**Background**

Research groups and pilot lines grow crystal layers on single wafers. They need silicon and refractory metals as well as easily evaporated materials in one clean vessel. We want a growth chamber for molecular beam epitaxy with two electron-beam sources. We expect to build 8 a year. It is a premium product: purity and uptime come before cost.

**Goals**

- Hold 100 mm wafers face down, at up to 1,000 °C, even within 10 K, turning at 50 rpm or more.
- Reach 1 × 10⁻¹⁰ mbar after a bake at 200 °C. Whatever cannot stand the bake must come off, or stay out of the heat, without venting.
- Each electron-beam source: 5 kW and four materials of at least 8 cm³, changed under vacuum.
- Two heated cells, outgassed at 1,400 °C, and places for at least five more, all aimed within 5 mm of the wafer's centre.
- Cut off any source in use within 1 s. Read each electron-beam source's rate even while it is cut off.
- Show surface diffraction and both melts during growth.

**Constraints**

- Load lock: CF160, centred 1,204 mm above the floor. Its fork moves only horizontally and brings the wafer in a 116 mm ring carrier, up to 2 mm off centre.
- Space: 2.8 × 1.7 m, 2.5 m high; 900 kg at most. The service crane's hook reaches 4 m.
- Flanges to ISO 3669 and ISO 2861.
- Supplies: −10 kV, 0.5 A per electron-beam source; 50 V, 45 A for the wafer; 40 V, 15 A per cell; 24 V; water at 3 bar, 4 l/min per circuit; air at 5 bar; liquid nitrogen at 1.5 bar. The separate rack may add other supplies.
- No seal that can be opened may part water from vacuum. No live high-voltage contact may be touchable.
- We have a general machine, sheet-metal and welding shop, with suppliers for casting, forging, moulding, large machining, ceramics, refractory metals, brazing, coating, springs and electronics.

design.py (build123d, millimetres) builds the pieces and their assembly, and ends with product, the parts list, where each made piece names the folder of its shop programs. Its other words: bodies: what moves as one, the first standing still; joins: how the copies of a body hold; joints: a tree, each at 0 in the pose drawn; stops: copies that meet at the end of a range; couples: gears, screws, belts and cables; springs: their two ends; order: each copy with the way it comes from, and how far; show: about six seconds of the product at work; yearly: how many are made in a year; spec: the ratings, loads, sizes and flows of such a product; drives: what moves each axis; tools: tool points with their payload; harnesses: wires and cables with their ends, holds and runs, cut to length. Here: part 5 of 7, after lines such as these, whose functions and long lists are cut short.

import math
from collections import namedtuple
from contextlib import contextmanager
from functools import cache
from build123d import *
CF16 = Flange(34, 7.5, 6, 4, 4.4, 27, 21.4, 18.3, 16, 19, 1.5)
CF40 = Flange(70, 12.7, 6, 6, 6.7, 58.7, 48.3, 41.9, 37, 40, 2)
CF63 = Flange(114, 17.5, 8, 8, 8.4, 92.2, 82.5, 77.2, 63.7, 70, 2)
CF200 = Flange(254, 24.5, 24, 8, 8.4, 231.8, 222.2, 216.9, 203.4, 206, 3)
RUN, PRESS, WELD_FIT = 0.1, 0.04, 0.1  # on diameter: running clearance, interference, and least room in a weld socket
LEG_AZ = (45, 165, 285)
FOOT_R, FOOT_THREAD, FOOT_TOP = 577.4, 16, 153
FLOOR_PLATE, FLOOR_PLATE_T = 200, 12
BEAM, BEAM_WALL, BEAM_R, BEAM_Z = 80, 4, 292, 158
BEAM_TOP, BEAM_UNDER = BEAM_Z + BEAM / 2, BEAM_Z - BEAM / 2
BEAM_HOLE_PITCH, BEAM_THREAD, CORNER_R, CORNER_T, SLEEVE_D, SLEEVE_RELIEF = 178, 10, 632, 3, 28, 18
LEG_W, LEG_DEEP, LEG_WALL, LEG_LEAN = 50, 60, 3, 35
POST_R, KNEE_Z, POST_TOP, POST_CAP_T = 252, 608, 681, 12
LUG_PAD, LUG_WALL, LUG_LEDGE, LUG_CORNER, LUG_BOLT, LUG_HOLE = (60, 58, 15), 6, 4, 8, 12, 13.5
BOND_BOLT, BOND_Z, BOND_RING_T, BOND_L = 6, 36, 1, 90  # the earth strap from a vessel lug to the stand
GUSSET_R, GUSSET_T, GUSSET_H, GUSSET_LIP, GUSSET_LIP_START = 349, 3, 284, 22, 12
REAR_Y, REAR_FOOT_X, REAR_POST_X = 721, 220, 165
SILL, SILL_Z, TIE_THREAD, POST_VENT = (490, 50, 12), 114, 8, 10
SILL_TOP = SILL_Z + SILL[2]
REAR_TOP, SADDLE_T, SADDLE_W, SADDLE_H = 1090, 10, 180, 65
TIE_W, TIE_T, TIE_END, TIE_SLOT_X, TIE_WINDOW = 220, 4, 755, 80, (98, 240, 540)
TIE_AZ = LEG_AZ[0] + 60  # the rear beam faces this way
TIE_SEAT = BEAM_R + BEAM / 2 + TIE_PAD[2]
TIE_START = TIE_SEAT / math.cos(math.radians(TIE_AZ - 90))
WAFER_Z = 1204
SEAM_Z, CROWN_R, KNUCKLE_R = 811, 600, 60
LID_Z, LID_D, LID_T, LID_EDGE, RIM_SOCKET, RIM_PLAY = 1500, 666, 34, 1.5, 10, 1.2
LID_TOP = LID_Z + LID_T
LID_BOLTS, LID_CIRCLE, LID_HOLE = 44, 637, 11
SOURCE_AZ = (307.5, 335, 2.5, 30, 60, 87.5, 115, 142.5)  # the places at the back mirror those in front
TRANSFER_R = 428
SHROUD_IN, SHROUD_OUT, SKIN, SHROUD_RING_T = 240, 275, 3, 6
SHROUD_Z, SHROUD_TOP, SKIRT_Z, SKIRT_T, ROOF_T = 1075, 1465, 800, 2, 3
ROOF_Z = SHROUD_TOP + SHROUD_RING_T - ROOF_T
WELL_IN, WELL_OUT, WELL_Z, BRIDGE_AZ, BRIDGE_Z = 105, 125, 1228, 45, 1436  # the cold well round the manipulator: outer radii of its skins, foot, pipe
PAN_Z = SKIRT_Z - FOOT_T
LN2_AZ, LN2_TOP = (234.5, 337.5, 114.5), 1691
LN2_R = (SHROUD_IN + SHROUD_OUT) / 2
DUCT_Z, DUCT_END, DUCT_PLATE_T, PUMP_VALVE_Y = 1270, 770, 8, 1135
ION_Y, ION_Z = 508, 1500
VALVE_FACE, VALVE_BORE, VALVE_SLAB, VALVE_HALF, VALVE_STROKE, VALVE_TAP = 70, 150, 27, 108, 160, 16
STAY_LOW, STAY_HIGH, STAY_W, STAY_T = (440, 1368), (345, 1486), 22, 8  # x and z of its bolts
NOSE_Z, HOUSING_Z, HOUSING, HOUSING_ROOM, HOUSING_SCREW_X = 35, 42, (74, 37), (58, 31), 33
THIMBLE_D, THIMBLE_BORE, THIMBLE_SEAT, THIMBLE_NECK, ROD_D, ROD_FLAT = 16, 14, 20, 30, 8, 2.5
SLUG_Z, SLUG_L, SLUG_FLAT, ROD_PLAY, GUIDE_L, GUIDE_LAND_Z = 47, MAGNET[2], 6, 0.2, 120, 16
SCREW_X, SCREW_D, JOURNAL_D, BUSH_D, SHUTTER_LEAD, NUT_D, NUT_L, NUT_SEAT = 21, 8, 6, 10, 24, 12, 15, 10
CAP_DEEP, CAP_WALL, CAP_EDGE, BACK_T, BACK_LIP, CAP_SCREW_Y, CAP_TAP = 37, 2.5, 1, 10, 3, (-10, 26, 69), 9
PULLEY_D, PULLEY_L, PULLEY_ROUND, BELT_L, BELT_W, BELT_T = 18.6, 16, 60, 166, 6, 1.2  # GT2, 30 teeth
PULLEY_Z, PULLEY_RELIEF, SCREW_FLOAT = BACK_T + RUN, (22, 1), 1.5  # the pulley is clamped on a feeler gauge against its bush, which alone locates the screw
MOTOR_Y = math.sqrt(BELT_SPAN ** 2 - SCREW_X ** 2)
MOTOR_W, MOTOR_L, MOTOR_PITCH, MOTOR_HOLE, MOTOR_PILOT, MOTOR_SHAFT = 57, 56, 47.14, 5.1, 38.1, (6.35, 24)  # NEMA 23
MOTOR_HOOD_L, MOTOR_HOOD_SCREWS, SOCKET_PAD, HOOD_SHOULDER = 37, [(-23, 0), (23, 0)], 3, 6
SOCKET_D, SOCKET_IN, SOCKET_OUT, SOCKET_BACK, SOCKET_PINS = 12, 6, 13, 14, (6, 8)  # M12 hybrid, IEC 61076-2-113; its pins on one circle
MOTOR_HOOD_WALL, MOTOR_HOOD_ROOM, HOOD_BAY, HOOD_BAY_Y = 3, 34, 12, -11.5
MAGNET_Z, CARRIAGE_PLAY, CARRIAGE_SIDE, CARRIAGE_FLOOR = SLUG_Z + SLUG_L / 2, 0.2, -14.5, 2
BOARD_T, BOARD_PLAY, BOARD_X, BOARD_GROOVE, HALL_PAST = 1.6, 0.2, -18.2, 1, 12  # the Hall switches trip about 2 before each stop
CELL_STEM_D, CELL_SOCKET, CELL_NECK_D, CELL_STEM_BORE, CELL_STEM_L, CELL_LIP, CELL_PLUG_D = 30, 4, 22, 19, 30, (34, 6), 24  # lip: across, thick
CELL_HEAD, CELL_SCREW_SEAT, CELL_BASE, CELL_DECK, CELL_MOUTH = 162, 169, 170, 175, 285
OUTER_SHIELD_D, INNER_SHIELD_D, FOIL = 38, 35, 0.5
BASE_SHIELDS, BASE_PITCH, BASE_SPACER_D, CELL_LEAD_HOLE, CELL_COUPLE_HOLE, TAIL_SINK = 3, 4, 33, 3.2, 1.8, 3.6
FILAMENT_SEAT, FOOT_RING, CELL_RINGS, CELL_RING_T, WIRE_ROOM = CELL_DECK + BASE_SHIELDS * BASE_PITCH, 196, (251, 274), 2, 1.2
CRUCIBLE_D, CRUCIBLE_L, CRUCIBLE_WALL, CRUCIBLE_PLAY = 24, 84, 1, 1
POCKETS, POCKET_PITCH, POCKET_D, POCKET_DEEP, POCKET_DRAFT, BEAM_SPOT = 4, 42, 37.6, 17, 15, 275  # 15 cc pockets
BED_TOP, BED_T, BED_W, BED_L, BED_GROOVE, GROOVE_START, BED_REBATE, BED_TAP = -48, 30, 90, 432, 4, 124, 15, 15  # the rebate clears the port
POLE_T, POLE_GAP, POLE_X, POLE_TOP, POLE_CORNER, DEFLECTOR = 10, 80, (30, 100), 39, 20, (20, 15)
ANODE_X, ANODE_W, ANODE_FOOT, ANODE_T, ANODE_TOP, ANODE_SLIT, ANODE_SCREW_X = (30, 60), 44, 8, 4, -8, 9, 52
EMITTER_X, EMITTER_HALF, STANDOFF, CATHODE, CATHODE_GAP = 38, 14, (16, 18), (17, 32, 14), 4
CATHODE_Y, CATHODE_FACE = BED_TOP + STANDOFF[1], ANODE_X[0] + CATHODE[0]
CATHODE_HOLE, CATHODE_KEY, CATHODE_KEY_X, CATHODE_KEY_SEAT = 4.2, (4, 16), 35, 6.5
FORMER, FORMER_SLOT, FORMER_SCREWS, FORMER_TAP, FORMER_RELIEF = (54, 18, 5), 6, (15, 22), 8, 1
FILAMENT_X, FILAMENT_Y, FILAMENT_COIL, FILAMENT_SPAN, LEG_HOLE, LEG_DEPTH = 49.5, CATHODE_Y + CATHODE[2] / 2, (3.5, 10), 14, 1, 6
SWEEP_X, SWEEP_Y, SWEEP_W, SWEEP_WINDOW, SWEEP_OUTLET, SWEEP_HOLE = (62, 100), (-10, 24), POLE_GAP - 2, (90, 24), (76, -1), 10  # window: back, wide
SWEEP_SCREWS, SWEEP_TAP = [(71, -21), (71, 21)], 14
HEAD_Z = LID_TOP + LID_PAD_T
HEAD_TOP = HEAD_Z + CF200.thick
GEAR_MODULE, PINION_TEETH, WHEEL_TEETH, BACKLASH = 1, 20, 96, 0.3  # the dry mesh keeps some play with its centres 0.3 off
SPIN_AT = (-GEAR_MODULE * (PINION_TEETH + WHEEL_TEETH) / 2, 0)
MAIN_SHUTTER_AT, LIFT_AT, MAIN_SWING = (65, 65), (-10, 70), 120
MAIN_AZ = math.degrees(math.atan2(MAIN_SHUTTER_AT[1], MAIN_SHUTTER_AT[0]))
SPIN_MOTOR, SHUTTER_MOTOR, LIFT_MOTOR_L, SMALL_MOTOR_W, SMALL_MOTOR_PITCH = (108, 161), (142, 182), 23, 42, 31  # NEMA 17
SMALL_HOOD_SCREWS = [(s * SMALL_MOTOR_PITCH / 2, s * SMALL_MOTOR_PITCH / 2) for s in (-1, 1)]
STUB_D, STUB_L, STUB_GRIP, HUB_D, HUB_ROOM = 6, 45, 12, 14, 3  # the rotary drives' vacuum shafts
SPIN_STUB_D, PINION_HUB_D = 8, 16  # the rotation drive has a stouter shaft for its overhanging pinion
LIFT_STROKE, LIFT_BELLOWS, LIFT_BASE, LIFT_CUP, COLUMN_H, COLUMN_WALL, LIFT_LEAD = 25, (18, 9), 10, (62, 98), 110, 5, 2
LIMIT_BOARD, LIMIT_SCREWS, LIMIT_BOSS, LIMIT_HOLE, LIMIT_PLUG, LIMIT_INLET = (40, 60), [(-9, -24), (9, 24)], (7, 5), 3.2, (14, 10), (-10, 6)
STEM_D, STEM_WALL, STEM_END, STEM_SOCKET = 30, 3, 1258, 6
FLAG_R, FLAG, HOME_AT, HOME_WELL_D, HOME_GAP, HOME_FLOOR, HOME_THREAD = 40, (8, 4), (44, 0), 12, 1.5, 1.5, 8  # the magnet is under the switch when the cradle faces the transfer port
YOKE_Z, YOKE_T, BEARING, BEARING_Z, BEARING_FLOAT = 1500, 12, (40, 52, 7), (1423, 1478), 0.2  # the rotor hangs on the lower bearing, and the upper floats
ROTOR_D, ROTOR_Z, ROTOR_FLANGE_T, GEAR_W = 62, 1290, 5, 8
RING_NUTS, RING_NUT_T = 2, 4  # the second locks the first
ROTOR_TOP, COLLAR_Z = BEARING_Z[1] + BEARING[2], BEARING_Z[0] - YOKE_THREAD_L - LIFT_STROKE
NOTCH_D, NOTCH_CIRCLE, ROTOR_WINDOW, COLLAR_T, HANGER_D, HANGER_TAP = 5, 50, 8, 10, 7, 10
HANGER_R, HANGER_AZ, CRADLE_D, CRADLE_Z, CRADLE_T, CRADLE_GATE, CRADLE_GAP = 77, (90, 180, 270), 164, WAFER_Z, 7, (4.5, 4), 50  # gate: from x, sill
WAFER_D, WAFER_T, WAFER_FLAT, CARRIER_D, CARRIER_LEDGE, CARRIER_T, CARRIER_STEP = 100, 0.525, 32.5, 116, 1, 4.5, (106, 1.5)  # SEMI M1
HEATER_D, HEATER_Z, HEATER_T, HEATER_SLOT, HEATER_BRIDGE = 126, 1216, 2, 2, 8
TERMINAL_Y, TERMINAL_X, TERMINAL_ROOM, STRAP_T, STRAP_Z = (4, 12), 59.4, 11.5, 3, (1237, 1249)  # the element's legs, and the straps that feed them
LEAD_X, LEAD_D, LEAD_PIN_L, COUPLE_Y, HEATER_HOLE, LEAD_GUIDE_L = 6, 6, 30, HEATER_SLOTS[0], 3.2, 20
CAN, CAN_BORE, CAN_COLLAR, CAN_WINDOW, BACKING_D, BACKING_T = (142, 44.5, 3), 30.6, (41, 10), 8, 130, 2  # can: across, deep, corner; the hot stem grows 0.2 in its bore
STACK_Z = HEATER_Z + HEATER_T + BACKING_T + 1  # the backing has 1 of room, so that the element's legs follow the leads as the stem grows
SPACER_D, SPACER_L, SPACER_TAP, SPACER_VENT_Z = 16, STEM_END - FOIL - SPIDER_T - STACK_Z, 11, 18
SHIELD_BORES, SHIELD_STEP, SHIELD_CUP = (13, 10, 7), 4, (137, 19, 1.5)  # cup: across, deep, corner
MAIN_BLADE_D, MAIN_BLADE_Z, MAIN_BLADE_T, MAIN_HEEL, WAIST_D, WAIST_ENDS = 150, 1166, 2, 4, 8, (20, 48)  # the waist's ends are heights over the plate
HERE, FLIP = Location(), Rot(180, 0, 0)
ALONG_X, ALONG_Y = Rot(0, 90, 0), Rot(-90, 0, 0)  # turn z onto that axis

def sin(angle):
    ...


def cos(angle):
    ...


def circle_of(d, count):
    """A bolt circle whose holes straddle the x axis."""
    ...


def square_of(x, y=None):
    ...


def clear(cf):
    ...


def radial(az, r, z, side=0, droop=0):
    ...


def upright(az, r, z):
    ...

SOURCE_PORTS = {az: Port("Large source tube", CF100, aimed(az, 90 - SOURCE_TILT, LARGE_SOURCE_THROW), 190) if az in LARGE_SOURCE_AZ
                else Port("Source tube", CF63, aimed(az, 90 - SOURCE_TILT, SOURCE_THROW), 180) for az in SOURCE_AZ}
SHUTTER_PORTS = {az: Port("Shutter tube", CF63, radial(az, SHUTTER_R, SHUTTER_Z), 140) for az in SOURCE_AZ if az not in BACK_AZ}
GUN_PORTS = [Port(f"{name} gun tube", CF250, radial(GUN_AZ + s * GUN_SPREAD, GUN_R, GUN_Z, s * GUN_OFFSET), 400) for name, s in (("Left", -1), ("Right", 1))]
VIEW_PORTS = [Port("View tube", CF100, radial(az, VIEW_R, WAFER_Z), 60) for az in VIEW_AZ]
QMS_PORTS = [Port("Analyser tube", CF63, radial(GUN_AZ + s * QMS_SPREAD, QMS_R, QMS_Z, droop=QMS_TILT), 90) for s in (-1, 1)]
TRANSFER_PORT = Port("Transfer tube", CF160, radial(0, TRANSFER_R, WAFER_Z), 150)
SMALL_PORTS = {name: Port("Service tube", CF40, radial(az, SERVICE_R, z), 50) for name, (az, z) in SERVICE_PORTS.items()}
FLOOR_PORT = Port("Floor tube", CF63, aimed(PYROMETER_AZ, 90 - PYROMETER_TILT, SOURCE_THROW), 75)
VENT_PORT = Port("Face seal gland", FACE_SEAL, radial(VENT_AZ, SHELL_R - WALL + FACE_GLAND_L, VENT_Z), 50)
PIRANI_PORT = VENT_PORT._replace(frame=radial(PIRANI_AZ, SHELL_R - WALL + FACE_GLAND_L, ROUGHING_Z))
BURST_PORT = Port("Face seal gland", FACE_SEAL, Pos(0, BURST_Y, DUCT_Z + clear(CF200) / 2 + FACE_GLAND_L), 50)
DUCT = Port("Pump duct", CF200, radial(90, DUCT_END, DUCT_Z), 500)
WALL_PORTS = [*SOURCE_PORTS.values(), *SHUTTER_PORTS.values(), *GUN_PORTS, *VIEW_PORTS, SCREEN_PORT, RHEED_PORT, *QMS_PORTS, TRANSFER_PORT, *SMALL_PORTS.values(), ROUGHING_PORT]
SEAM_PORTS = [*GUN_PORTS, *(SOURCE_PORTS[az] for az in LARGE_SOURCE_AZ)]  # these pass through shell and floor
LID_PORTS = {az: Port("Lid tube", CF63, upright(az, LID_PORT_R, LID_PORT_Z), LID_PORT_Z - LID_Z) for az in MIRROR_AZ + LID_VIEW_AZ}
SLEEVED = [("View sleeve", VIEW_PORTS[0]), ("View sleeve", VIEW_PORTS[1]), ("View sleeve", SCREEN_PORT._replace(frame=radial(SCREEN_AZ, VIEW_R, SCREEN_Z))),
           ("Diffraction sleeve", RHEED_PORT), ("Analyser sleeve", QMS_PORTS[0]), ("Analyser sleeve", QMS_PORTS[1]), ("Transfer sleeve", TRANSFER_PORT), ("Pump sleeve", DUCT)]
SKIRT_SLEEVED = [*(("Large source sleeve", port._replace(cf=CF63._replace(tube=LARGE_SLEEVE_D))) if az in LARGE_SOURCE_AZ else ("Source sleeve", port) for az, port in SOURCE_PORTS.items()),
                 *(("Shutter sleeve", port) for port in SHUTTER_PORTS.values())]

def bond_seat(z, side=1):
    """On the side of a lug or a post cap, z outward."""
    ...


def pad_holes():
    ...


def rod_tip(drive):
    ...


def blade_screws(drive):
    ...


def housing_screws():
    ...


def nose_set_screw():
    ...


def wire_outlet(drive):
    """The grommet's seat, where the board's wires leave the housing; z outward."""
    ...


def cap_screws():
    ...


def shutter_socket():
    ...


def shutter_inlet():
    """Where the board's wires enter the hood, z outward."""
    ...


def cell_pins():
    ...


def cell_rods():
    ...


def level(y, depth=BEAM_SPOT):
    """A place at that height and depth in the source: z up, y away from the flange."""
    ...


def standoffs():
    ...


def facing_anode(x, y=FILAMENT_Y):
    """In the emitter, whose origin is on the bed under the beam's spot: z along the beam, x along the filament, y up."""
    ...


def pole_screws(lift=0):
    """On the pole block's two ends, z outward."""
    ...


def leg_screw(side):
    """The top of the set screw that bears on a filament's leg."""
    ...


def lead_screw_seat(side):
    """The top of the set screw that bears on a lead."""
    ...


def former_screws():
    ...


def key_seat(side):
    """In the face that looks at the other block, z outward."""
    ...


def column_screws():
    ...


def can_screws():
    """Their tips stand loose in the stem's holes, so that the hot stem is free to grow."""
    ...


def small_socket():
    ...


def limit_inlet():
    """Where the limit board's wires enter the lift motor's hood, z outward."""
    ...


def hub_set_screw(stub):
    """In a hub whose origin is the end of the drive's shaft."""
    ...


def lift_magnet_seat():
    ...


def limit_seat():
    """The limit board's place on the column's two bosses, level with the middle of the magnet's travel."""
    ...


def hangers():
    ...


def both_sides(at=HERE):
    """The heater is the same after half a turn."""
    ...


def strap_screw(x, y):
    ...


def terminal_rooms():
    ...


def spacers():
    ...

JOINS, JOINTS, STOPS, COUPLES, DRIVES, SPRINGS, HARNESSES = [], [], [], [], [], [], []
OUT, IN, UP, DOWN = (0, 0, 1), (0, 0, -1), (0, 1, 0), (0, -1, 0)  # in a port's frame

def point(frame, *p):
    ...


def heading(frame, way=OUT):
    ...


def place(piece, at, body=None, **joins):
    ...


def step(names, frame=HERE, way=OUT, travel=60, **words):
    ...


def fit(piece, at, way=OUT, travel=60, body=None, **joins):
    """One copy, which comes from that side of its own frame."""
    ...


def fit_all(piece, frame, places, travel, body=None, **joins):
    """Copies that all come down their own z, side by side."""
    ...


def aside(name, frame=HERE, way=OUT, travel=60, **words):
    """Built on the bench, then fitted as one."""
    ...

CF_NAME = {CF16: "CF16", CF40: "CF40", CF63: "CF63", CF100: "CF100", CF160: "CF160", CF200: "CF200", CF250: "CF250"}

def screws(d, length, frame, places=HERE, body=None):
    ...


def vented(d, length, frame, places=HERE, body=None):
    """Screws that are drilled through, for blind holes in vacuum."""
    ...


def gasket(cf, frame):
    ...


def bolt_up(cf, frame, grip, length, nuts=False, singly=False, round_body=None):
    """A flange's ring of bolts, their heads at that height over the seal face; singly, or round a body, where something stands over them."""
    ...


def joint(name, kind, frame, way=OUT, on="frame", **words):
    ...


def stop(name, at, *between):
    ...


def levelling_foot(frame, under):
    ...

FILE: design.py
def build_stand():  # MIG welded
    beams = []
    for az in LEG_AZ:
        beams.append(fit("Base beam", upright(az + 60, BEAM_R, BEAM_Z), (1, 0, 0), 120, weld=beams[:]))
    for k, az in enumerate(LEG_AZ):
        pair = [beams[k], beams[k - 1]]
        fit("Foot sleeve", upright(az, FOOT_R, BEAM_UNDER), IN, 100, weld=pair)
        fit("Corner cap", radial(az, CORNER_R, BEAM_Z), weld=pair)
        gusset = fit("Gusset", radial(az, GUSSET_R, BEAM_TOP), UP, 100, weld=pair)
        leg = fit("Leg", upright(az, POST_R, KNEE_Z) * Rot(0, -LEG_LEAN, 0), (sin(LEG_LEAN), 0, cos(LEG_LEAN)), 120, weld=pair + [gusset])
        post = fit("Leg post", upright(az, POST_R, KNEE_Z), weld=leg)
        fit("Post cap", upright(az, POST_R, POST_TOP), weld=post)
    pad = radial(TIE_AZ, TIE_SEAT, BEAM_Z, -BEAM_HOLE_PITCH / 2)
    fit("Tie pad", pad, weld=beams[0])
    for az in LEG_AZ:
        levelling_foot(upright(az, FOOT_R, FLOOR_PLATE_T), BEAM_UNDER)
    fit("Tie plate", Pos(0, TIE_START, SILL_TOP), UP)
    fit_all("Bolt M10x16", pad * Pos(0, 0, TIE_T), pad_holes(), 20)
    with aside("pump frame", way=UP, travel=120):
        sill = fit("Rear sill", Pos(0, REAR_Y, SILL_Z))
        posts = fit_all("Rear post", Pos(0, REAR_Y, SILL_TOP), [(-REAR_POST_X, 0), (REAR_POST_X, 0)], 30, weld=sill)
        fit("Rear rail", Pos(0, REAR_Y, REAR_TOP + LEG_W / 2), weld=posts)
        for s in (-1, 1):
            levelling_foot(Pos(s * REAR_FOOT_X, REAR_Y, FLOOR_PLATE_T), SILL_Z)
    fit_all("Bolt M8x16", Pos(0, REAR_Y, SILL_TOP + TIE_T), [(-TIE_SLOT_X, 0), (TIE_SLOT_X, 0)], 20)


def weld_port(port, walls, tapped):  # TIG, from the vacuum side
    tube = fit(port.tube, port.frame, travel=port.depth, weld=walls)
    return fit(f"{'Tapped flange' if tapped else 'Flange'} {CF_NAME[port.cf]}", port.frame, travel=30, weld=tube)


NUTTED_AZ = (335, 142.5)  # these shutter ports take nuts; the others are tapped
THROUGH_BOLTED = [*(SHUTTER_PORTS[az] for az in NUTTED_AZ), VIEW_PORTS[1], QMS_PORTS[0], TRANSFER_PORT]
ION_PORT, PUMP_PORT = Pos(0, ION_Y, ION_Z), radial(90, PUMP_VALVE_Y, DUCT_Z)
MATES = []


def mate(name, cf, frame):
    MATES.append([name, f"{CF_NAME[cf]} flange", point(frame), heading(frame)])


def kf_mate(name, size, frame):
    MATES.append([name, f"KF{size} flange", point(frame), heading(frame)])


def build_vessel():
    with aside("vessel", travel=200):
        shell = fit("Shell", Pos(0, 0, SEAM_Z))
        dish = fit("Dished floor", Pos(0, 0, SEAM_Z), IN, weld=shell)
        rim = fit("Rim flange", Pos(0, 0, LID_Z), weld=shell)
        fit("Stay lug", Pos(STAY_HIGH[0], VALVE_HALF, STAY_HIGH[1]), (1, 0, 0), weld=rim)
        for az in LEG_AZ:
            fit("Vessel lug", upright(az, POST_R, POST_TOP), IN, 120, weld=dish)
        for port in WALL_PORTS:
            flange = weld_port(port, [shell, dish] if port in SEAM_PORTS else shell, port not in THROUGH_BOLTED)
            if port in (*(SOURCE_PORTS[az] for az in SOURCE_AZ[:2]), SHUTTER_PORTS[NUTTED_AZ[0]], GUN_PORTS[0], TRANSFER_PORT, SMALL_PORTS["Ion gauge"]):
                mate(flange, port.cf, port.frame)
        mate(weld_port(FLOOR_PORT, dish, True), CF63, FLOOR_PORT.frame)
        duct = fit("Pump duct", DUCT.frame, weld=shell)
        fit("Duct saddle", radial(90, REAR_Y, REAR_TOP + LEG_W), DOWN, weld=duct)
        branch = fit("Duct branch", ION_PORT, weld=duct)
        fit("Flange CF160", ION_PORT, weld=branch)
        for port in (VENT_PORT, PIRANI_PORT):
            fit("Face seal gland", port.frame, travel=20, weld=shell)
        MATES.append([fit("Face seal gland", BURST_PORT.frame, travel=20, weld=duct), "face seal 1/2 male", point(BURST_PORT.frame), heading(BURST_PORT.frame)])
        plate = fit("Duct plate", DUCT.frame, weld=duct)
        tail = fit("Duct tail", DUCT.frame, weld=plate)
        fit("Flange CF160", PUMP_PORT, weld=tail)
    for az in LEG_AZ:
        seat = upright(az, POST_R, POST_TOP + LUG_PAD[2])
        step([place("Bolt M12x30", seat)], path=[[0, 0, 31], heading(seat, (60, 0, 0)), heading(seat, (300, 0, -200))])


def build_earth():
    """The rack's protective earth has a screw of its own on one lug; from another, a strap bonds the painted stand at a bare spot."""
    strapped, fed = (upright(az, POST_R, POST_TOP) for az in LEG_AZ[:2])
    screw, over_ring, ends = f"Screw M{BOND_BOLT}x10", Pos(0, 0, BOND_RING_T), {}
    fit(screw, fed * bond_seat(BOND_Z, -1) * over_ring, travel=12)
    for end, z in (("vessel", BOND_Z), ("stand", -POST_CAP_T / 2)):
        seat = strapped * bond_seat(z)
        ends[end] = {"on": fit(screw, seat * over_ring, travel=12), "by": f"ring M{BOND_BOLT}", "at": point(seat), "out": heading(seat, (1, 0, 0)), "row": heading(seat)}
    bight = point(strapped * bond_seat((BOND_Z - POST_CAP_T / 2) / 2), BOND_L / 2, 0, 5)
    HARNESSES.append({"name": "Earth strap", "after": ends["stand"]["on"], "ends": ends, "runs": [["vessel", BOND_L, bight, "stand"]],
                      "wires": [["PE", "vessel.1", "stand.1", "10 mm2 silicone green-yellow"]]})


def build_lid():
    fit("Wire seal", Pos(0, 0, LID_Z), travel=10)
    with aside("lid and cryoshroud", travel=LID_Z - POST_TOP):
        floor = fit("Shroud floor ring", Pos(0, 0, SHROUD_Z))
        skins = [fit(name, Pos(0, 0, SHROUD_Z), travel=420, weld=floor) for name in ("Inner skin", "Outer skin")]
        for name, port in SLEEVED:
            fit(name, port.frame, travel=80, weld=skins)
        ring = fit("Shroud top ring", Pos(0, 0, SHROUD_TOP), weld=skins)
        with aside("shroud roof", travel=ROOF_Z - WELL_Z + 20):
            roof = fit("Shroud roof", Pos(0, 0, ROOF_Z), weld=ring)
            well = [fit("Well outer skin", Pos(0, 0, WELL_Z), IN, weld=roof)]
        bridge = radial(BRIDGE_AZ, 0, BRIDGE_Z)
        step([place("Well bridge", bridge, weld=[skins[0], *well])], path=[heading(bridge, (0, 0, -(WELL_OUT + SHROUD_IN) / 2)), [0, 0, 80]])
        well.append(fit("Well inner skin", Pos(0, 0, WELL_Z), travel=ROOF_Z - WELL_Z + 20, weld=roof))
        fit("Well foot", Pos(0, 0, WELL_Z), IN, WELL_Z - SHROUD_Z + 20, weld=well)
        skirts = [fit(name, Pos(0, 0, SKIRT_Z), IN, 280, weld=floor) for name in ("Inner skirt", "Shroud skirt")]
        for name, port in SKIRT_SLEEVED:
            fit(name, port.frame, travel=150, weld=skirts)
        arches = [fit(f"{side} gun arch", port.frame, travel=150, weld=skirts) for side, port in zip(("Left", "Right"), GUN_PORTS)]
        feet = [fit(f"{length} skirt foot", Pos(0, 0, SKIRT_Z), IN, weld=skirts + arches) for length in ("Long", "Short")]
        for az, after in zip(SOURCE_AZ, SOURCE_AZ[1:]):
            between = Rot(0, 0, az + (after - az) % 360 / 2) * Rot(90, 0, 0)
            step([place("Source divider", between, weld=[skirts[0], floor])], path=[heading(between, (-24, 0, 0)), [0, 0, -300]])
        fit("Shroud pan", Pos(0, 0, PAN_Z), IN, solder=feet)
        tops = [upright(az, LN2_R, LN2_TOP) for az in LN2_AZ]
        pipes = [fit(name, at, travel=400, weld=ring) for name, at in zip(("Nitrogen feed", "Nitrogen vent", "Nitrogen vent"), tops)]
        with aside("lid", travel=220):
            lid = fit("Lid", Pos(0, 0, LID_Z))
            for az, port in LID_PORTS.items():
                weld_port(port, lid, az == 90)
            jackets = fit_all("Nitrogen jacket", HERE, tops, 50, weld=lid)
        ends = [fit("Nitrogen flange", at, weld=[pipe, jacket]) for at, pipe, jacket in zip(tops, pipes, jackets)]
        kf_mate(ends[0], 40, tops[0])
    ring = circle_of(LID_CIRCLE, LID_BOLTS)
    fit_all("Lid bolt", Pos(0, 0, LID_TOP), ring, 81)
    for half in (ring[:LID_BOLTS // 2], ring[LID_BOLTS // 2:]):
        fit_all("Nut M10", Pos(0, 0, LID_Z - LID_T) * FLIP * Rot(0, 0, 90), half, 14)


Hood = namedtuple("Hood", "screws socket lead slack free wire amps")
SHUTTER_HOOD = Hood(MOTOR_HOOD_SCREWS, shutter_socket(), (-9, 14), [(-10, 4, 9), (-9, -12, 10), (0, -20, 12), (9, -11, 15), (3, 6, 19)], 100, "AWG22 silicone", 2.8)
SMALL_HOOD = Hood(SMALL_HOOD_SCREWS, small_socket(), (9, 8), [(12, -2, 7), (5, -12, 8), (-5, -10, 10), (-2, 0, 12)], 62, "AWG26 silicone", 1.7)
STEPPER_CORES = {"A+": "brown", "A-": "white", "B+": "blue", "B-": "black"}
SENSOR_CORES = {"+5V": "red", "0V": "grey", "home": "yellow", "end": "green"}
SHUTTER_SENSOR_SLACK = [(19, -12, 20), (8, -15, 28), (-6, -14, 30), (-10, -3, 29), (-2, 8, 26)]
SMALL_SENSOR_SLACK = [(-13, 0, 13), (-8, -10, 21), (3, -10, 22), (3, 0, 19)]


def socket_cups(socket, frame, first, count):
    """A harness's end on so many of the socket's solder cups."""
    pins = {str(n): frame * Pos(0, 0, -SOCKET_IN) * circle_of(*SOCKET_PINS)[n - 1] for n in range(first, first + count)}
    middle = Pos(sum((pin.position for pin in pins.values()), Vector()) / count)
    return {"on": socket, "by": "solder", "at": point(middle), "out": heading(frame, IN), "pins": {n: point(pin) for n, pin in pins.items()}}


def wire_motor(name, motor, piece, hood, back):
    """The motor's four leads are soldered to the socket's pins 1 to 4, and their slack is laid in the hood; gives the socket."""
    with aside(f"{name} hood", back, travel=45):
        fit(piece, back)
        socket = fit("Motor socket", back * hood.socket, travel=15)
    fit_all("Screw M3x8", back * Pos(0, 0, MOTOR_HOOD_WALL), hood.screws, 45)
    HARNESSES.append({
        "name": f"{name} motor", "after": motor,
        "ends": {"motor": {"on": motor, "by": "lead", "at": point(back, *hood.lead), "out": heading(back)}, "socket": socket_cups(socket, back * hood.socket, 1, 4)},
        "runs": [["motor", hood.free, *(point(back, *p) for p in hood.slack), "socket"]],
        "wires": [[f"{name} {phase}", f"socket.{n}", f"motor.{n}", f"{hood.wire} {colour}", hood.amps] for n, (phase, colour) in enumerate(STEPPER_CORES.items(), 1)]})
    return socket, back * hood.socket


def wire_sensors(name, sensors, socket, way, cores=4, holds=None, **words):
    """Supply and signals of the position switches, on the socket's pins from 5 on."""
    HARNESSES.append({
        "name": f"{name} sensors", "after": sensors.get("board") or sensors["on"],
        "ends": {"sensors": sensors, "socket": socket_cups(*socket, 5, cores)},
        "holds": holds or {},
        "runs": [{"via": ["sensors", *way, "socket"], **words}],
        "wires": [[net, f"socket.{n + 4}", f"sensors.{n}", f"AWG28 PTFE {colour}", 0.02] for n, (net, colour) in enumerate(SENSOR_CORES.items(), 1)][:cores]})


def rotary_drive(piece, at, body, motor, turn=HERE):
    frame = Pos(*at, HEAD_TOP)
    gasket(CF16, frame)
    with aside(piece.lower()):
        unit = step([place(piece, frame), place(f"{piece} shaft", frame * turn, body)])
        back = frame * Pos(0, 0, motor[1]) * Rot(0, 0, 90)
        socket = wire_motor(piece.lower(), unit[0], "Rotary motor hood", SMALL_HOOD, back)
        home = {"on": unit[0], "by": "lead", "at": point(back, -11, 6, 0), "out": heading(back)}
        wire_sensors(piece.lower(), home, socket, [66, *(point(back, *p) for p in SMALL_SENSOR_SLACK)], cores=3)
    bolt_up(CF16, frame, CF16.thick, 16, singly=True)
    return unit


def build_heater():
    """Built into its can on the bench and hung on the stem; the leads are screwed on last, and carry none of it."""
    stack, roof = Pos(0, 0, STACK_Z), Pos(0, 0, STEM_END)
    with aside("heater", way=IN, travel=80):
        element = fit("Heater element", Pos(0, 0, HEATER_Z))
        backing = fit("Heater backing", Pos(0, 0, HEATER_Z + HEATER_T), rests=element)
        posts = fit_all("Shield spacer", stack, spacers(), 20)
        fit_all("Ceramic screw", Pos(0, 0, HEATER_Z) * FLIP, spacers(), 13)
        fit_all("Leg bush", Pos(0, 0, HEATER_Z + HEATER_T + BACKING_T), terminal_rooms(), 40, rests=backing)
        fit("Heater shield", stack * Pos(0, 0, SHIELD_STEP), rests=posts)
        fit("Second heater shield", stack * Pos(0, 0, 2 * SHIELD_STEP), rests=posts)
        cup = fit("Heater shield cup", stack * Pos(0, 0, 3 * SHIELD_STEP) * FLIP, IN, rests=posts)
        fit("Couple bush", stack * Pos(0, COUPLE_Y, 3 * SHIELD_STEP + FOIL), rests=cup)
        straps = []
        for side in both_sides():
            straps.append(fit("Heater strap", side * strap_screw(0, TERMINAL_Y[0] - STRAP_T), DOWN, 20))
            fit("Foil washer", side * strap_screw(TERMINAL_X, TERMINAL_Y[1]), travel=10)  # its spring keeps the contact tight
            fit("Terminal screw", side * strap_screw(TERMINAL_X, TERMINAL_Y[1] + FOIL), travel=13)
        fit("Lead guide", Pos(0, 0, STRAP_Z[1]), rests=straps)
        with aside("heater can"):  # laser welded under argon
            collar = fit("Can collar", roof)
            fit("Heater can", roof * Pos(0, 0, -FOIL) * FLIP, weld=collar)
            fit("Heater spider", stack * Pos(0, 0, SPACER_L), IN, weld=collar)
        fit_all("Terminal screw", roof, spacers(), 13)
    for at in can_screws():
        fit("Heater screw", roof * at, travel=10)
    for at in both_sides(strap_screw(LEAD_X, TERMINAL_Y[0])):
        fit("Heater screw", at, travel=CAN[0] / 2 + 10)


def build_manipulator():
    top, lift = Pos(0, 0, HEAD_TOP), Pos(*LIFT_AT, HEAD_TOP)
    gasket(CF200, Pos(0, 0, HEAD_Z))
    with aside("manipulator", travel=HEAD_Z - MAIN_BLADE_Z + 20):
        flange = fit("Head flange", Pos(0, 0, HEAD_Z))
        fit("Heater stem", Pos(0, 0, STEM_END), IN, weld=flange)
        fit("Home well", top * Pos(*HOME_AT), IN, 30, weld=flange)
        gasket(CF40, top)
        with aside("heater leads", travel=370):
            plug = fit("Heater feedthrough", top)
            for p in both_sides(Pos(LEAD_X, 0)):
                barrel = fit("Barrel connector", Pos(0, 0, HEAD_TOP - LEAD_PIN_L) * p, IN, 20, clamp=plug)
                JOINS.append([barrel, fit("Heater lead", Pos(0, 0, STRAP_Z[0]) * p, IN, 20), "clamp"])
        bolt_up(CF40, top, CF40.thick, 20, singly=True)
        gasket(CF16, lift)
        with aside("lift rod", travel=70):
            base = fit("Lift flange", lift)
            bellows = fit("Lift bellows", lift * Pos(0, 0, LIFT_BASE), weld=base)
            stem = fit("Lift rod", lift, travel=130, body="lift")
            nut = fit("Lift nut", lift * Pos(0, 0, LIFT_CUP[1] - NUT_SEAT), body="lift", press=stem)
            fit("Lift magnet", lift * lift_magnet_seat(), travel=10, body="lift", glue=stem)  # epoxy for 250 C; south pole out
        bolt_up(CF16, lift, CF16.thick, 16)
        with aside("rotor", way=IN, travel=320):
            yoke = fit("Lift yoke", Pos(0, 0, YOKE_Z), body="lift")
            fit("Yoke arm", Pos(0, 0, YOKE_Z) * Rot(0, 0, math.degrees(math.atan2(LIFT_AT[1], LIFT_AT[0]))), IN, 110, "lift", press=yoke)
            low, high = (Pos(0, 0, z) for z in BEARING_Z)
            step([place("Bearing inner ring", high, "lift"), place("Bearing outer ring", high, "rotation")], way=IN, travel=80)
            fit("Bearing spacer", low, IN, 80, "lift")
            with aside("rotor tube", way=IN, travel=80):
                rotor = fit("Rotor", Pos(0, 0, ROTOR_Z), body="rotation")
                fit("Rotor plate", Pos(0, 0, ROTOR_Z), IN, 20, "rotation", weld=rotor)
                wheel = fit("Rotor wheel", Pos(0, 0, ROTOR_TOP - GEAR_W), travel=20, body="rotation", weld=rotor)  # laser tacks, which leave the bearing's seat round
                fit("Home magnet", Pos(FLAG_R, 0, ROTOR_TOP), travel=10, body="rotation")
            step([place("Bearing inner ring", low, "lift"), place("Bearing outer ring", low, "rotation")], way=IN, travel=150)
            for k in range(RING_NUTS):
                fit("Ring nut", low * Pos(0, 0, -k * RING_NUT_T), IN, 150, "lift")
        screws(4, 20, Pos(*LIFT_AT, YOKE_Z) * FLIP, body="lift")
        collar = fit("Stop collar", Pos(0, 0, COLLAR_Z), IN, 160)
        fit("Set screw M4x8", Pos((STEM_D - RUN) / 2 + 8, 0, COLLAR_Z - COLLAR_T / 2) * ALONG_X, travel=25)
        roof = lift * Pos(0, 0, COLUMN_H)
        with aside("lift column", travel=130):
            fit("Lift column", lift)
            lifter = step([place("Lift motor", roof), place("Lift screw", roof, "lift screw")], travel=80)
            screws(3, 8, roof * Pos(0, 0, -COLUMN_WALL) * FLIP, square_of(SMALL_MOTOR_PITCH))
            board = fit("Limit board", lift * limit_seat(), DOWN, COLUMN_H)
            screws(3, 6, lift * limit_seat() * Pos(0, 0, BOARD_T), LIMIT_SCREWS)
            back = roof * Pos(0, 0, LIFT_MOTOR_L)
            socket = wire_motor("lift", lifter[0], "Lift motor hood", SMALL_HOOD._replace(amps=1.3), back)
            tape = {"by": "tape", "on": lifter[0], "at": point(roof, LIMIT_INLET[0], SMALL_MOTOR_W / 2 + 1.5, 10), "along": OUT}  # polyimide
            way = [75, point(lift * limit_seat(), *LIMIT_PLUG, 30), point(roof, LIMIT_INLET[0], 28, -8), "tape",
                   105, *(point(back * limit_inlet(), 0, 0, z) for z in (3, -7)), *(point(back, *p) for p in SMALL_SENSOR_SLACK)]
            wire_sensors("lift", {"board": board, "ref": "J1"}, socket, way, holds={"tape": tape}, cover="grey sleeve")
        screws(4, 12, lift * Pos(0, 0, COLUMN_WALL), column_screws())
        in_mesh = Rot(0, 0, 90 + 180 / PINION_TEETH)
        spinner = rotary_drive("Rotation drive", SPIN_AT, "rotation motor", SPIN_MOTOR, in_mesh)
        hub = Pos(*SPIN_AT, HEAD_TOP - STUB_L) * in_mesh
        pinion = fit("Pinion", hub, IN, 16, "rotation motor")
        fit("Set screw M4x5", hub * hub_set_screw(SPIN_STUB_D), travel=10, body="rotation motor")
        build_heater()
        with aside("cradle", way=IN, travel=100):
            cradle = fit("Cradle ring", Pos(0, 0, CRADLE_Z), body="rotation")
            fit_all("Cradle hanger", Pos(0, 0, CRADLE_Z + CRADLE_T), hangers(), 10, "rotation")
        screws(4, 12, Pos(0, 0, ROTOR_Z + ROTOR_FLANGE_T), hangers(), "rotation")
        heel_out = Rot(0, 0, MAIN_AZ - 90)
        swinger = rotary_drive("Main shutter drive", MAIN_SHUTTER_AT, "main shutter", SHUTTER_MOTOR, heel_out)
        hub = Pos(*MAIN_SHUTTER_AT, HEAD_TOP - STUB_L) * heel_out
        fit("Main shutter shaft", hub, IN, 20, "main shutter")
        fit("Set screw M4x5", hub * hub_set_screw(STUB_D), travel=10, body="main shutter")
        fit("Main shutter plate", Pos(0, 0, MAIN_BLADE_Z), IN, body="main shutter")
        screws(4, 12, Pos(*MAIN_SHUTTER_AT, MAIN_BLADE_Z) * FLIP, body="main shutter")
    bolt_up(CF200, Pos(0, 0, HEAD_Z), CF200.thick, 35, singly=True)
    fit("Home switch", top * Pos(*HOME_AT), travel=80)
    with aside("wafer", path=[[0, 0, CRADLE_GATE[1] + CARRIER_LEDGE + 0.2], [TRANSFER_R + CARRIER_D, 0, 0]]):
        carrier = fit("Wafer carrier", Pos(0, 0, WAFER_Z), body="rotation", rests=cradle)
        wafer = fit("Wafer", Pos(0, 0, WAFER_Z), body="rotation", rests=carrier)
        fit("Retaining ring", Pos(0, 0, WAFER_Z + WAFER_T), body="rotation", rests=wafer)
    MATES.append([carrier, "wafer pocket 100"])

    joint("lift", "slide", Pos(0, 0, YOKE_Z), range=[-LIFT_STROKE, 0])
    stop("lift", 0, yoke, flange)
    stop("lift", -LIFT_STROKE, yoke, collar)
    joint("lift screw", "hinge", roof)
    joint("rotation", "hinge", Pos(0, 0, BEARING_Z[1]), on="lift")
    joint("rotation motor", "hinge", Pos(*SPIN_AT, HEAD_TOP))
    joint("main shutter", "hinge", Pos(*MAIN_SHUTTER_AT, HEAD_TOP), IN, range=[0, MAIN_SWING])
    SPRINGS.append({"copy": bellows, "from": ["frame", point(lift, 0, 0, LIFT_BASE)], "to": ["lift", point(lift, 0, 0, LIFT_CUP[0])]})
    COUPLES.append({"follows": "lift screw", "drive": "lift", "ratio": -360 / LIFT_LEAD, "between": [lifter[1], nut], "unit": True})
    COUPLES.append({"follows": "rotation motor", "drive": "rotation", "ratio": -WHEEL_TEETH / PINION_TEETH, "between": [pinion, wheel]})
    DRIVES.append({"joint": "lift", "by": lifter, "rated": 120, "peak": 170, "speed": 8, "brake": False})  # 0.13 N m at most, on a greased Tr8x2 at 42%; the thread locks itself
    DRIVES.append({"joint": "rotation", "by": spinner, "rated": 1, "peak": 1.9, "speed": 360, "brake": False})  # 0.25 N m through 20:96
    DRIVES.append({"joint": "main shutter", "by": swinger, "rated": 0.25, "peak": 0.45, "speed": 360, "brake": False})


def build_shutter(name, drive, frame, nuts=False, over=0):
    """The vacuum side of a linear shutter; over: 180 turns its plate over. Gives its rod."""
    cf, half = drive.flange, drive.blade[2] / 2
    hanging = frame if heading(frame, UP)[2] > 0 else frame * Rot(0, 0, 180)  # the plate hangs under its rod
    passes = drive.blade[0] < clear(cf)

    def screw_plate_on():
        middle = hanging * Pos(0, -ROD_FLAT - half, rod_tip(drive)) * Rot(0, 0, over) * Rot(90, 0, 0)
        step([place(f"{drive.name} shutter plate", middle * Pos(0, 0, -half), name)], hanging, DOWN, 10)
        screws(3, 6, hanging, blade_screws(drive), name)

    gasket(cf, frame)
    with aside(f"{name} rod", frame, travel=drive.reach + 10):
        flange = fit(f"{drive.name} thimble flange", frame)
        tube = fit(f"{drive.name} thimble", frame, weld=flange)
        stem = fit(f"{drive.name} shutter rod", hanging, IN, 90, name)
        guide = fit("Rod guide", frame, IN, drive.reach, press=tube)
        if passes:
            screw_plate_on()
    bolt_up(cf, frame, cf.thick, 20 if cf == CF40 else 45 if nuts else 35, nuts)
    if not passes:
        screw_plate_on()
    joint(name, "slide", frame * Pos(0, 0, SLUG_Z), range=[0, drive.stroke])
    stop(name, 0, stem, guide)
    stop(name, drive.stroke, stem, tube)
    return stem


def build_shutter_drive(name, drive, frame, stem):
    """Motor, belt and lead screw move a ring magnet along the thimble; the rod inside follows it."""
    back = frame * Pos(0, 0, HOUSING_Z + drive.housing)
    motor, screw_axis = back * Pos(0, MOTOR_Y), Pos(SCREW_X, 0)
    with aside(f"{name} drive", frame, travel=drive.stroke + 60):
        nose = fit("Drive nose", frame)
        fit("Screw bush", frame * screw_axis * Pos(0, 0, HOUSING_Z) * FLIP, IN, 15, press=nose)
        fit(f"{drive.name} drive housing", frame * Pos(0, 0, HOUSING_Z))
        fit("Grommet", frame * Pos(0, 0, HOUSING_Z) * wire_outlet(drive), travel=10)
        screws(4, 16, frame * Pos(0, 0, NOSE_Z) * FLIP, housing_screws())
        board = fit(f"{drive.name} position board", frame * Pos(BOARD_X, 0, HOUSING_Z) * ALONG_X * Rot(0, 0, 180), (1, 0, 0), drive.housing + 10)
        with aside(f"{name} carriage", frame, travel=drive.housing + 20):
            carriage = fit("Magnet carriage", frame * Pos(0, 0, SLUG_Z - CARRIAGE_FLOOR), body=name)
            fit("Ring magnet", frame * Pos(0, 0, SLUG_Z), body=name, glue=carriage, magnet=stem)
            nut = place("Shutter nut", frame * screw_axis * Pos(0, 0, SLUG_Z + SLUG_L - NUT_L), name, press=carriage)
            screw = place(f"{drive.name} shutter screw", frame * screw_axis, f"{name} screw")
            step([nut, screw], frame)
        with aside(f"{name} motor", frame):
            plate = fit("Motor plate", back)
            fit("Locating bush", back * screw_axis, IN, 15, press=plate)
            unit = step([place("Shutter motor", motor), place("Shutter motor shaft", motor, f"{name} motor")], frame, IN)
            screws(4, 12, motor * Pos(0, 0, -5) * FLIP, square_of(MOTOR_PITCH))
        screws(4, 16, back * Pos(0, 0, BACK_T - 4), housing_screws())
        hood = motor * Pos(0, 0, -MOTOR_L) * Rot(0, 180, 0)
        socket = wire_motor(name, unit[0], "Shutter motor hood", SHUTTER_HOOD, hood)
        way = [120, *(point(hood * shutter_inlet(), 0, 0, z) for z in (14, 5, -9)), *(point(hood, *p) for p in SHUTTER_SENSOR_SLACK)]
        wire_sensors(name, {"board": board, "ref": "J1"}, socket, way, cover="sleeve")
        driven = fit("Pulley", back * screw_axis * Pos(0, 0, PULLEY_Z), body=f"{name} screw", clamp=screw)
        driving = fit("Motor pulley", motor * Pos(0, 0, PULLEY_Z), body=f"{name} motor", clamp=unit[1])
        belt = place("Belt", back * screw_axis * Pos(0, 0, PULLEY_Z + PULLEY_L - BELT_W - 1.5) * Rot(0, 0, math.degrees(math.atan2(MOTOR_Y, -SCREW_X))))
        step([belt], in_place="wound")  # looped over both pulleys as they go on
        fit("Belt cap", back)
        for at in cap_screws():
            fit("Button screw M3x8", back * at, travel=9)
    fit("Set screw M5x5", frame * nose_set_screw(), travel=10)  # with threadlocker; it frees the whole drive for a bake

    joint(f"{name} screw", "hinge", back * screw_axis)
    joint(f"{name} motor", "hinge", motor)
    COUPLES.append({"follows": f"{name} screw", "drive": name, "ratio": -360 / SHUTTER_LEAD, "between": [screw, nut], "unit": True})
    COUPLES.append({"follows": f"{name} motor", "drive": f"{name} screw", "between": [driving, driven], "belt": belt})
    DRIVES.append({"joint": name, "by": unit[:2], "rated": 12, "peak": 16, "speed": 240, "brake": False})  # the magnet's pull sets the limit


def build_cell(name, frame):
    """The furnace is built and wired in the open; its shields go over it last."""
    gasket(CF63, frame)
    with aside(name, frame, travel=CELL_MOUTH + 10):
        flange = fit("Cell flange", frame)
        fit("Cell stem", frame, IN, weld=flange)
        plug = fit("Cell feedthrough", frame, travel=230, weld=flange)
        fit_all("Cell rod", frame * Pos(0, 0, -CELL_STEM_L) * FLIP, cell_rods(), 10)
        head = fit("Cell head", frame, IN)
        fit_all("Terminal screw", frame * Pos(0, 0, -CELL_SCREW_SEAT) * FLIP, cell_rods(), 20)
        for k in range(1, BASE_SHIELDS + 1):
            for piece in ("Base spacer", "Base shield"):
                fit(piece, frame * Pos(0, 0, -CELL_DECK - k * BASE_PITCH), IN)
        seat = frame * Pos(0, 0, -FILAMENT_SEAT)
        step([place("Lead sleeve", seat * Pos(*at)) for at in cell_pins()], frame, IN)
        ceramics = [fit("Filament seat", seat, IN)]
        fit("Cell filament", frame, IN, crimp=plug)
        ceramics.append(fit("Foot ring", frame * Pos(0, 0, -FOOT_RING), IN, 100))
        ceramics += [fit("Filament ring", frame * Pos(0, 0, -z), IN) for z in CELL_RINGS]
        fit("Inner shield", frame, IN, 130, crimp=[head, *ceramics])  # seat and rings lie between dimples in the foil
        fit("Crucible", frame * Pos(0, 0, -CELL_MOUTH), IN, 100)
        with aside(f"{name} shield", frame, IN, 130):
            outer = fit("Outer shield", frame, crimp=head)  # three dimples, which spring off when the crucible is changed
            fit("Shield cap", frame * Pos(0, 0, -CELL_MOUTH - CRUCIBLE_WALL), IN, 10, weld=outer)  # laser welded under argon
    bolt_up(CF63, frame, CF63.thick, 35)

def build_emitter(k, frame):
    """Gives the two leads."""
    base = frame * level(BED_TOP)
    face = base * facing_anode(CATHODE_FACE)
    with aside(f"emitter {k}", base, travel=110):
        fit("Anode", base)
        fit_all("Emitter standoff", base, standoffs(), 50)
        fit_all("Standoff screw", base * Pos(0, 0, -3) * FLIP, standoffs(), 9)
        with aside(f"cathode {k}", base):  # set in a jig
            fit("Former block", base)
            fit("Cathode key", base * key_seat(1) * Pos(0, 0, (CATHODE_GAP - CATHODE_KEY[1]) / 2), travel=10)
            fit("Cathode block", base, DOWN, 10)
            fit("Beam former", face, travel=10)
            fit_all("Heater screw", face * Pos(0, 0, FORMER[2] - 3), former_screws(), 12)
            fit("Emitter filament", base * facing_anode(FILAMENT_X), travel=15)
            fit_all("Filament screw", base, [leg_screw(side) for side in (-1, 1)], 10)
        fit_all("Cathode screw", base * Pos(0, 0, STANDOFF[1] + CATHODE[2]), standoffs(), 21)  # they grow as the blocks do
    screws(4, 30, frame * level(BED_TOP - BED_T) * Pos(ANODE_SCREW_X, 0) * FLIP)
    leads = [fit(f"{length} HV lead", frame, DOWN, 70) for length in ("Short", "Long")]
    fit_all("Lead set screw", base, [lead_screw_seat(side) for side in (-1, 1)], 10)
    return leads


def build_deflector(frame):
    base = frame * level(BED_TOP)
    fit("Pole block", base)
    fit("Sweep coil", frame * level(SWEEP_Y[0]))
    vented(6, 80, base * Pos(0, 0, -BED_T) * FLIP, SWEEP_SCREWS)
    poles = [fit("Pole plate", frame * Pos(0, 0, z - BEAM_SPOT), UP) for z in (POLE_GAP / 2, -POLE_GAP / 2 - POLE_T)]
    for at in pole_screws(POLE_T):
        vented(6, 20, base * at)
    fit("Deflection magnet", frame * Pos(POLE_X[1], BED_TOP, -BEAM_SPOT), (1, 0, 0), magnet=poles)
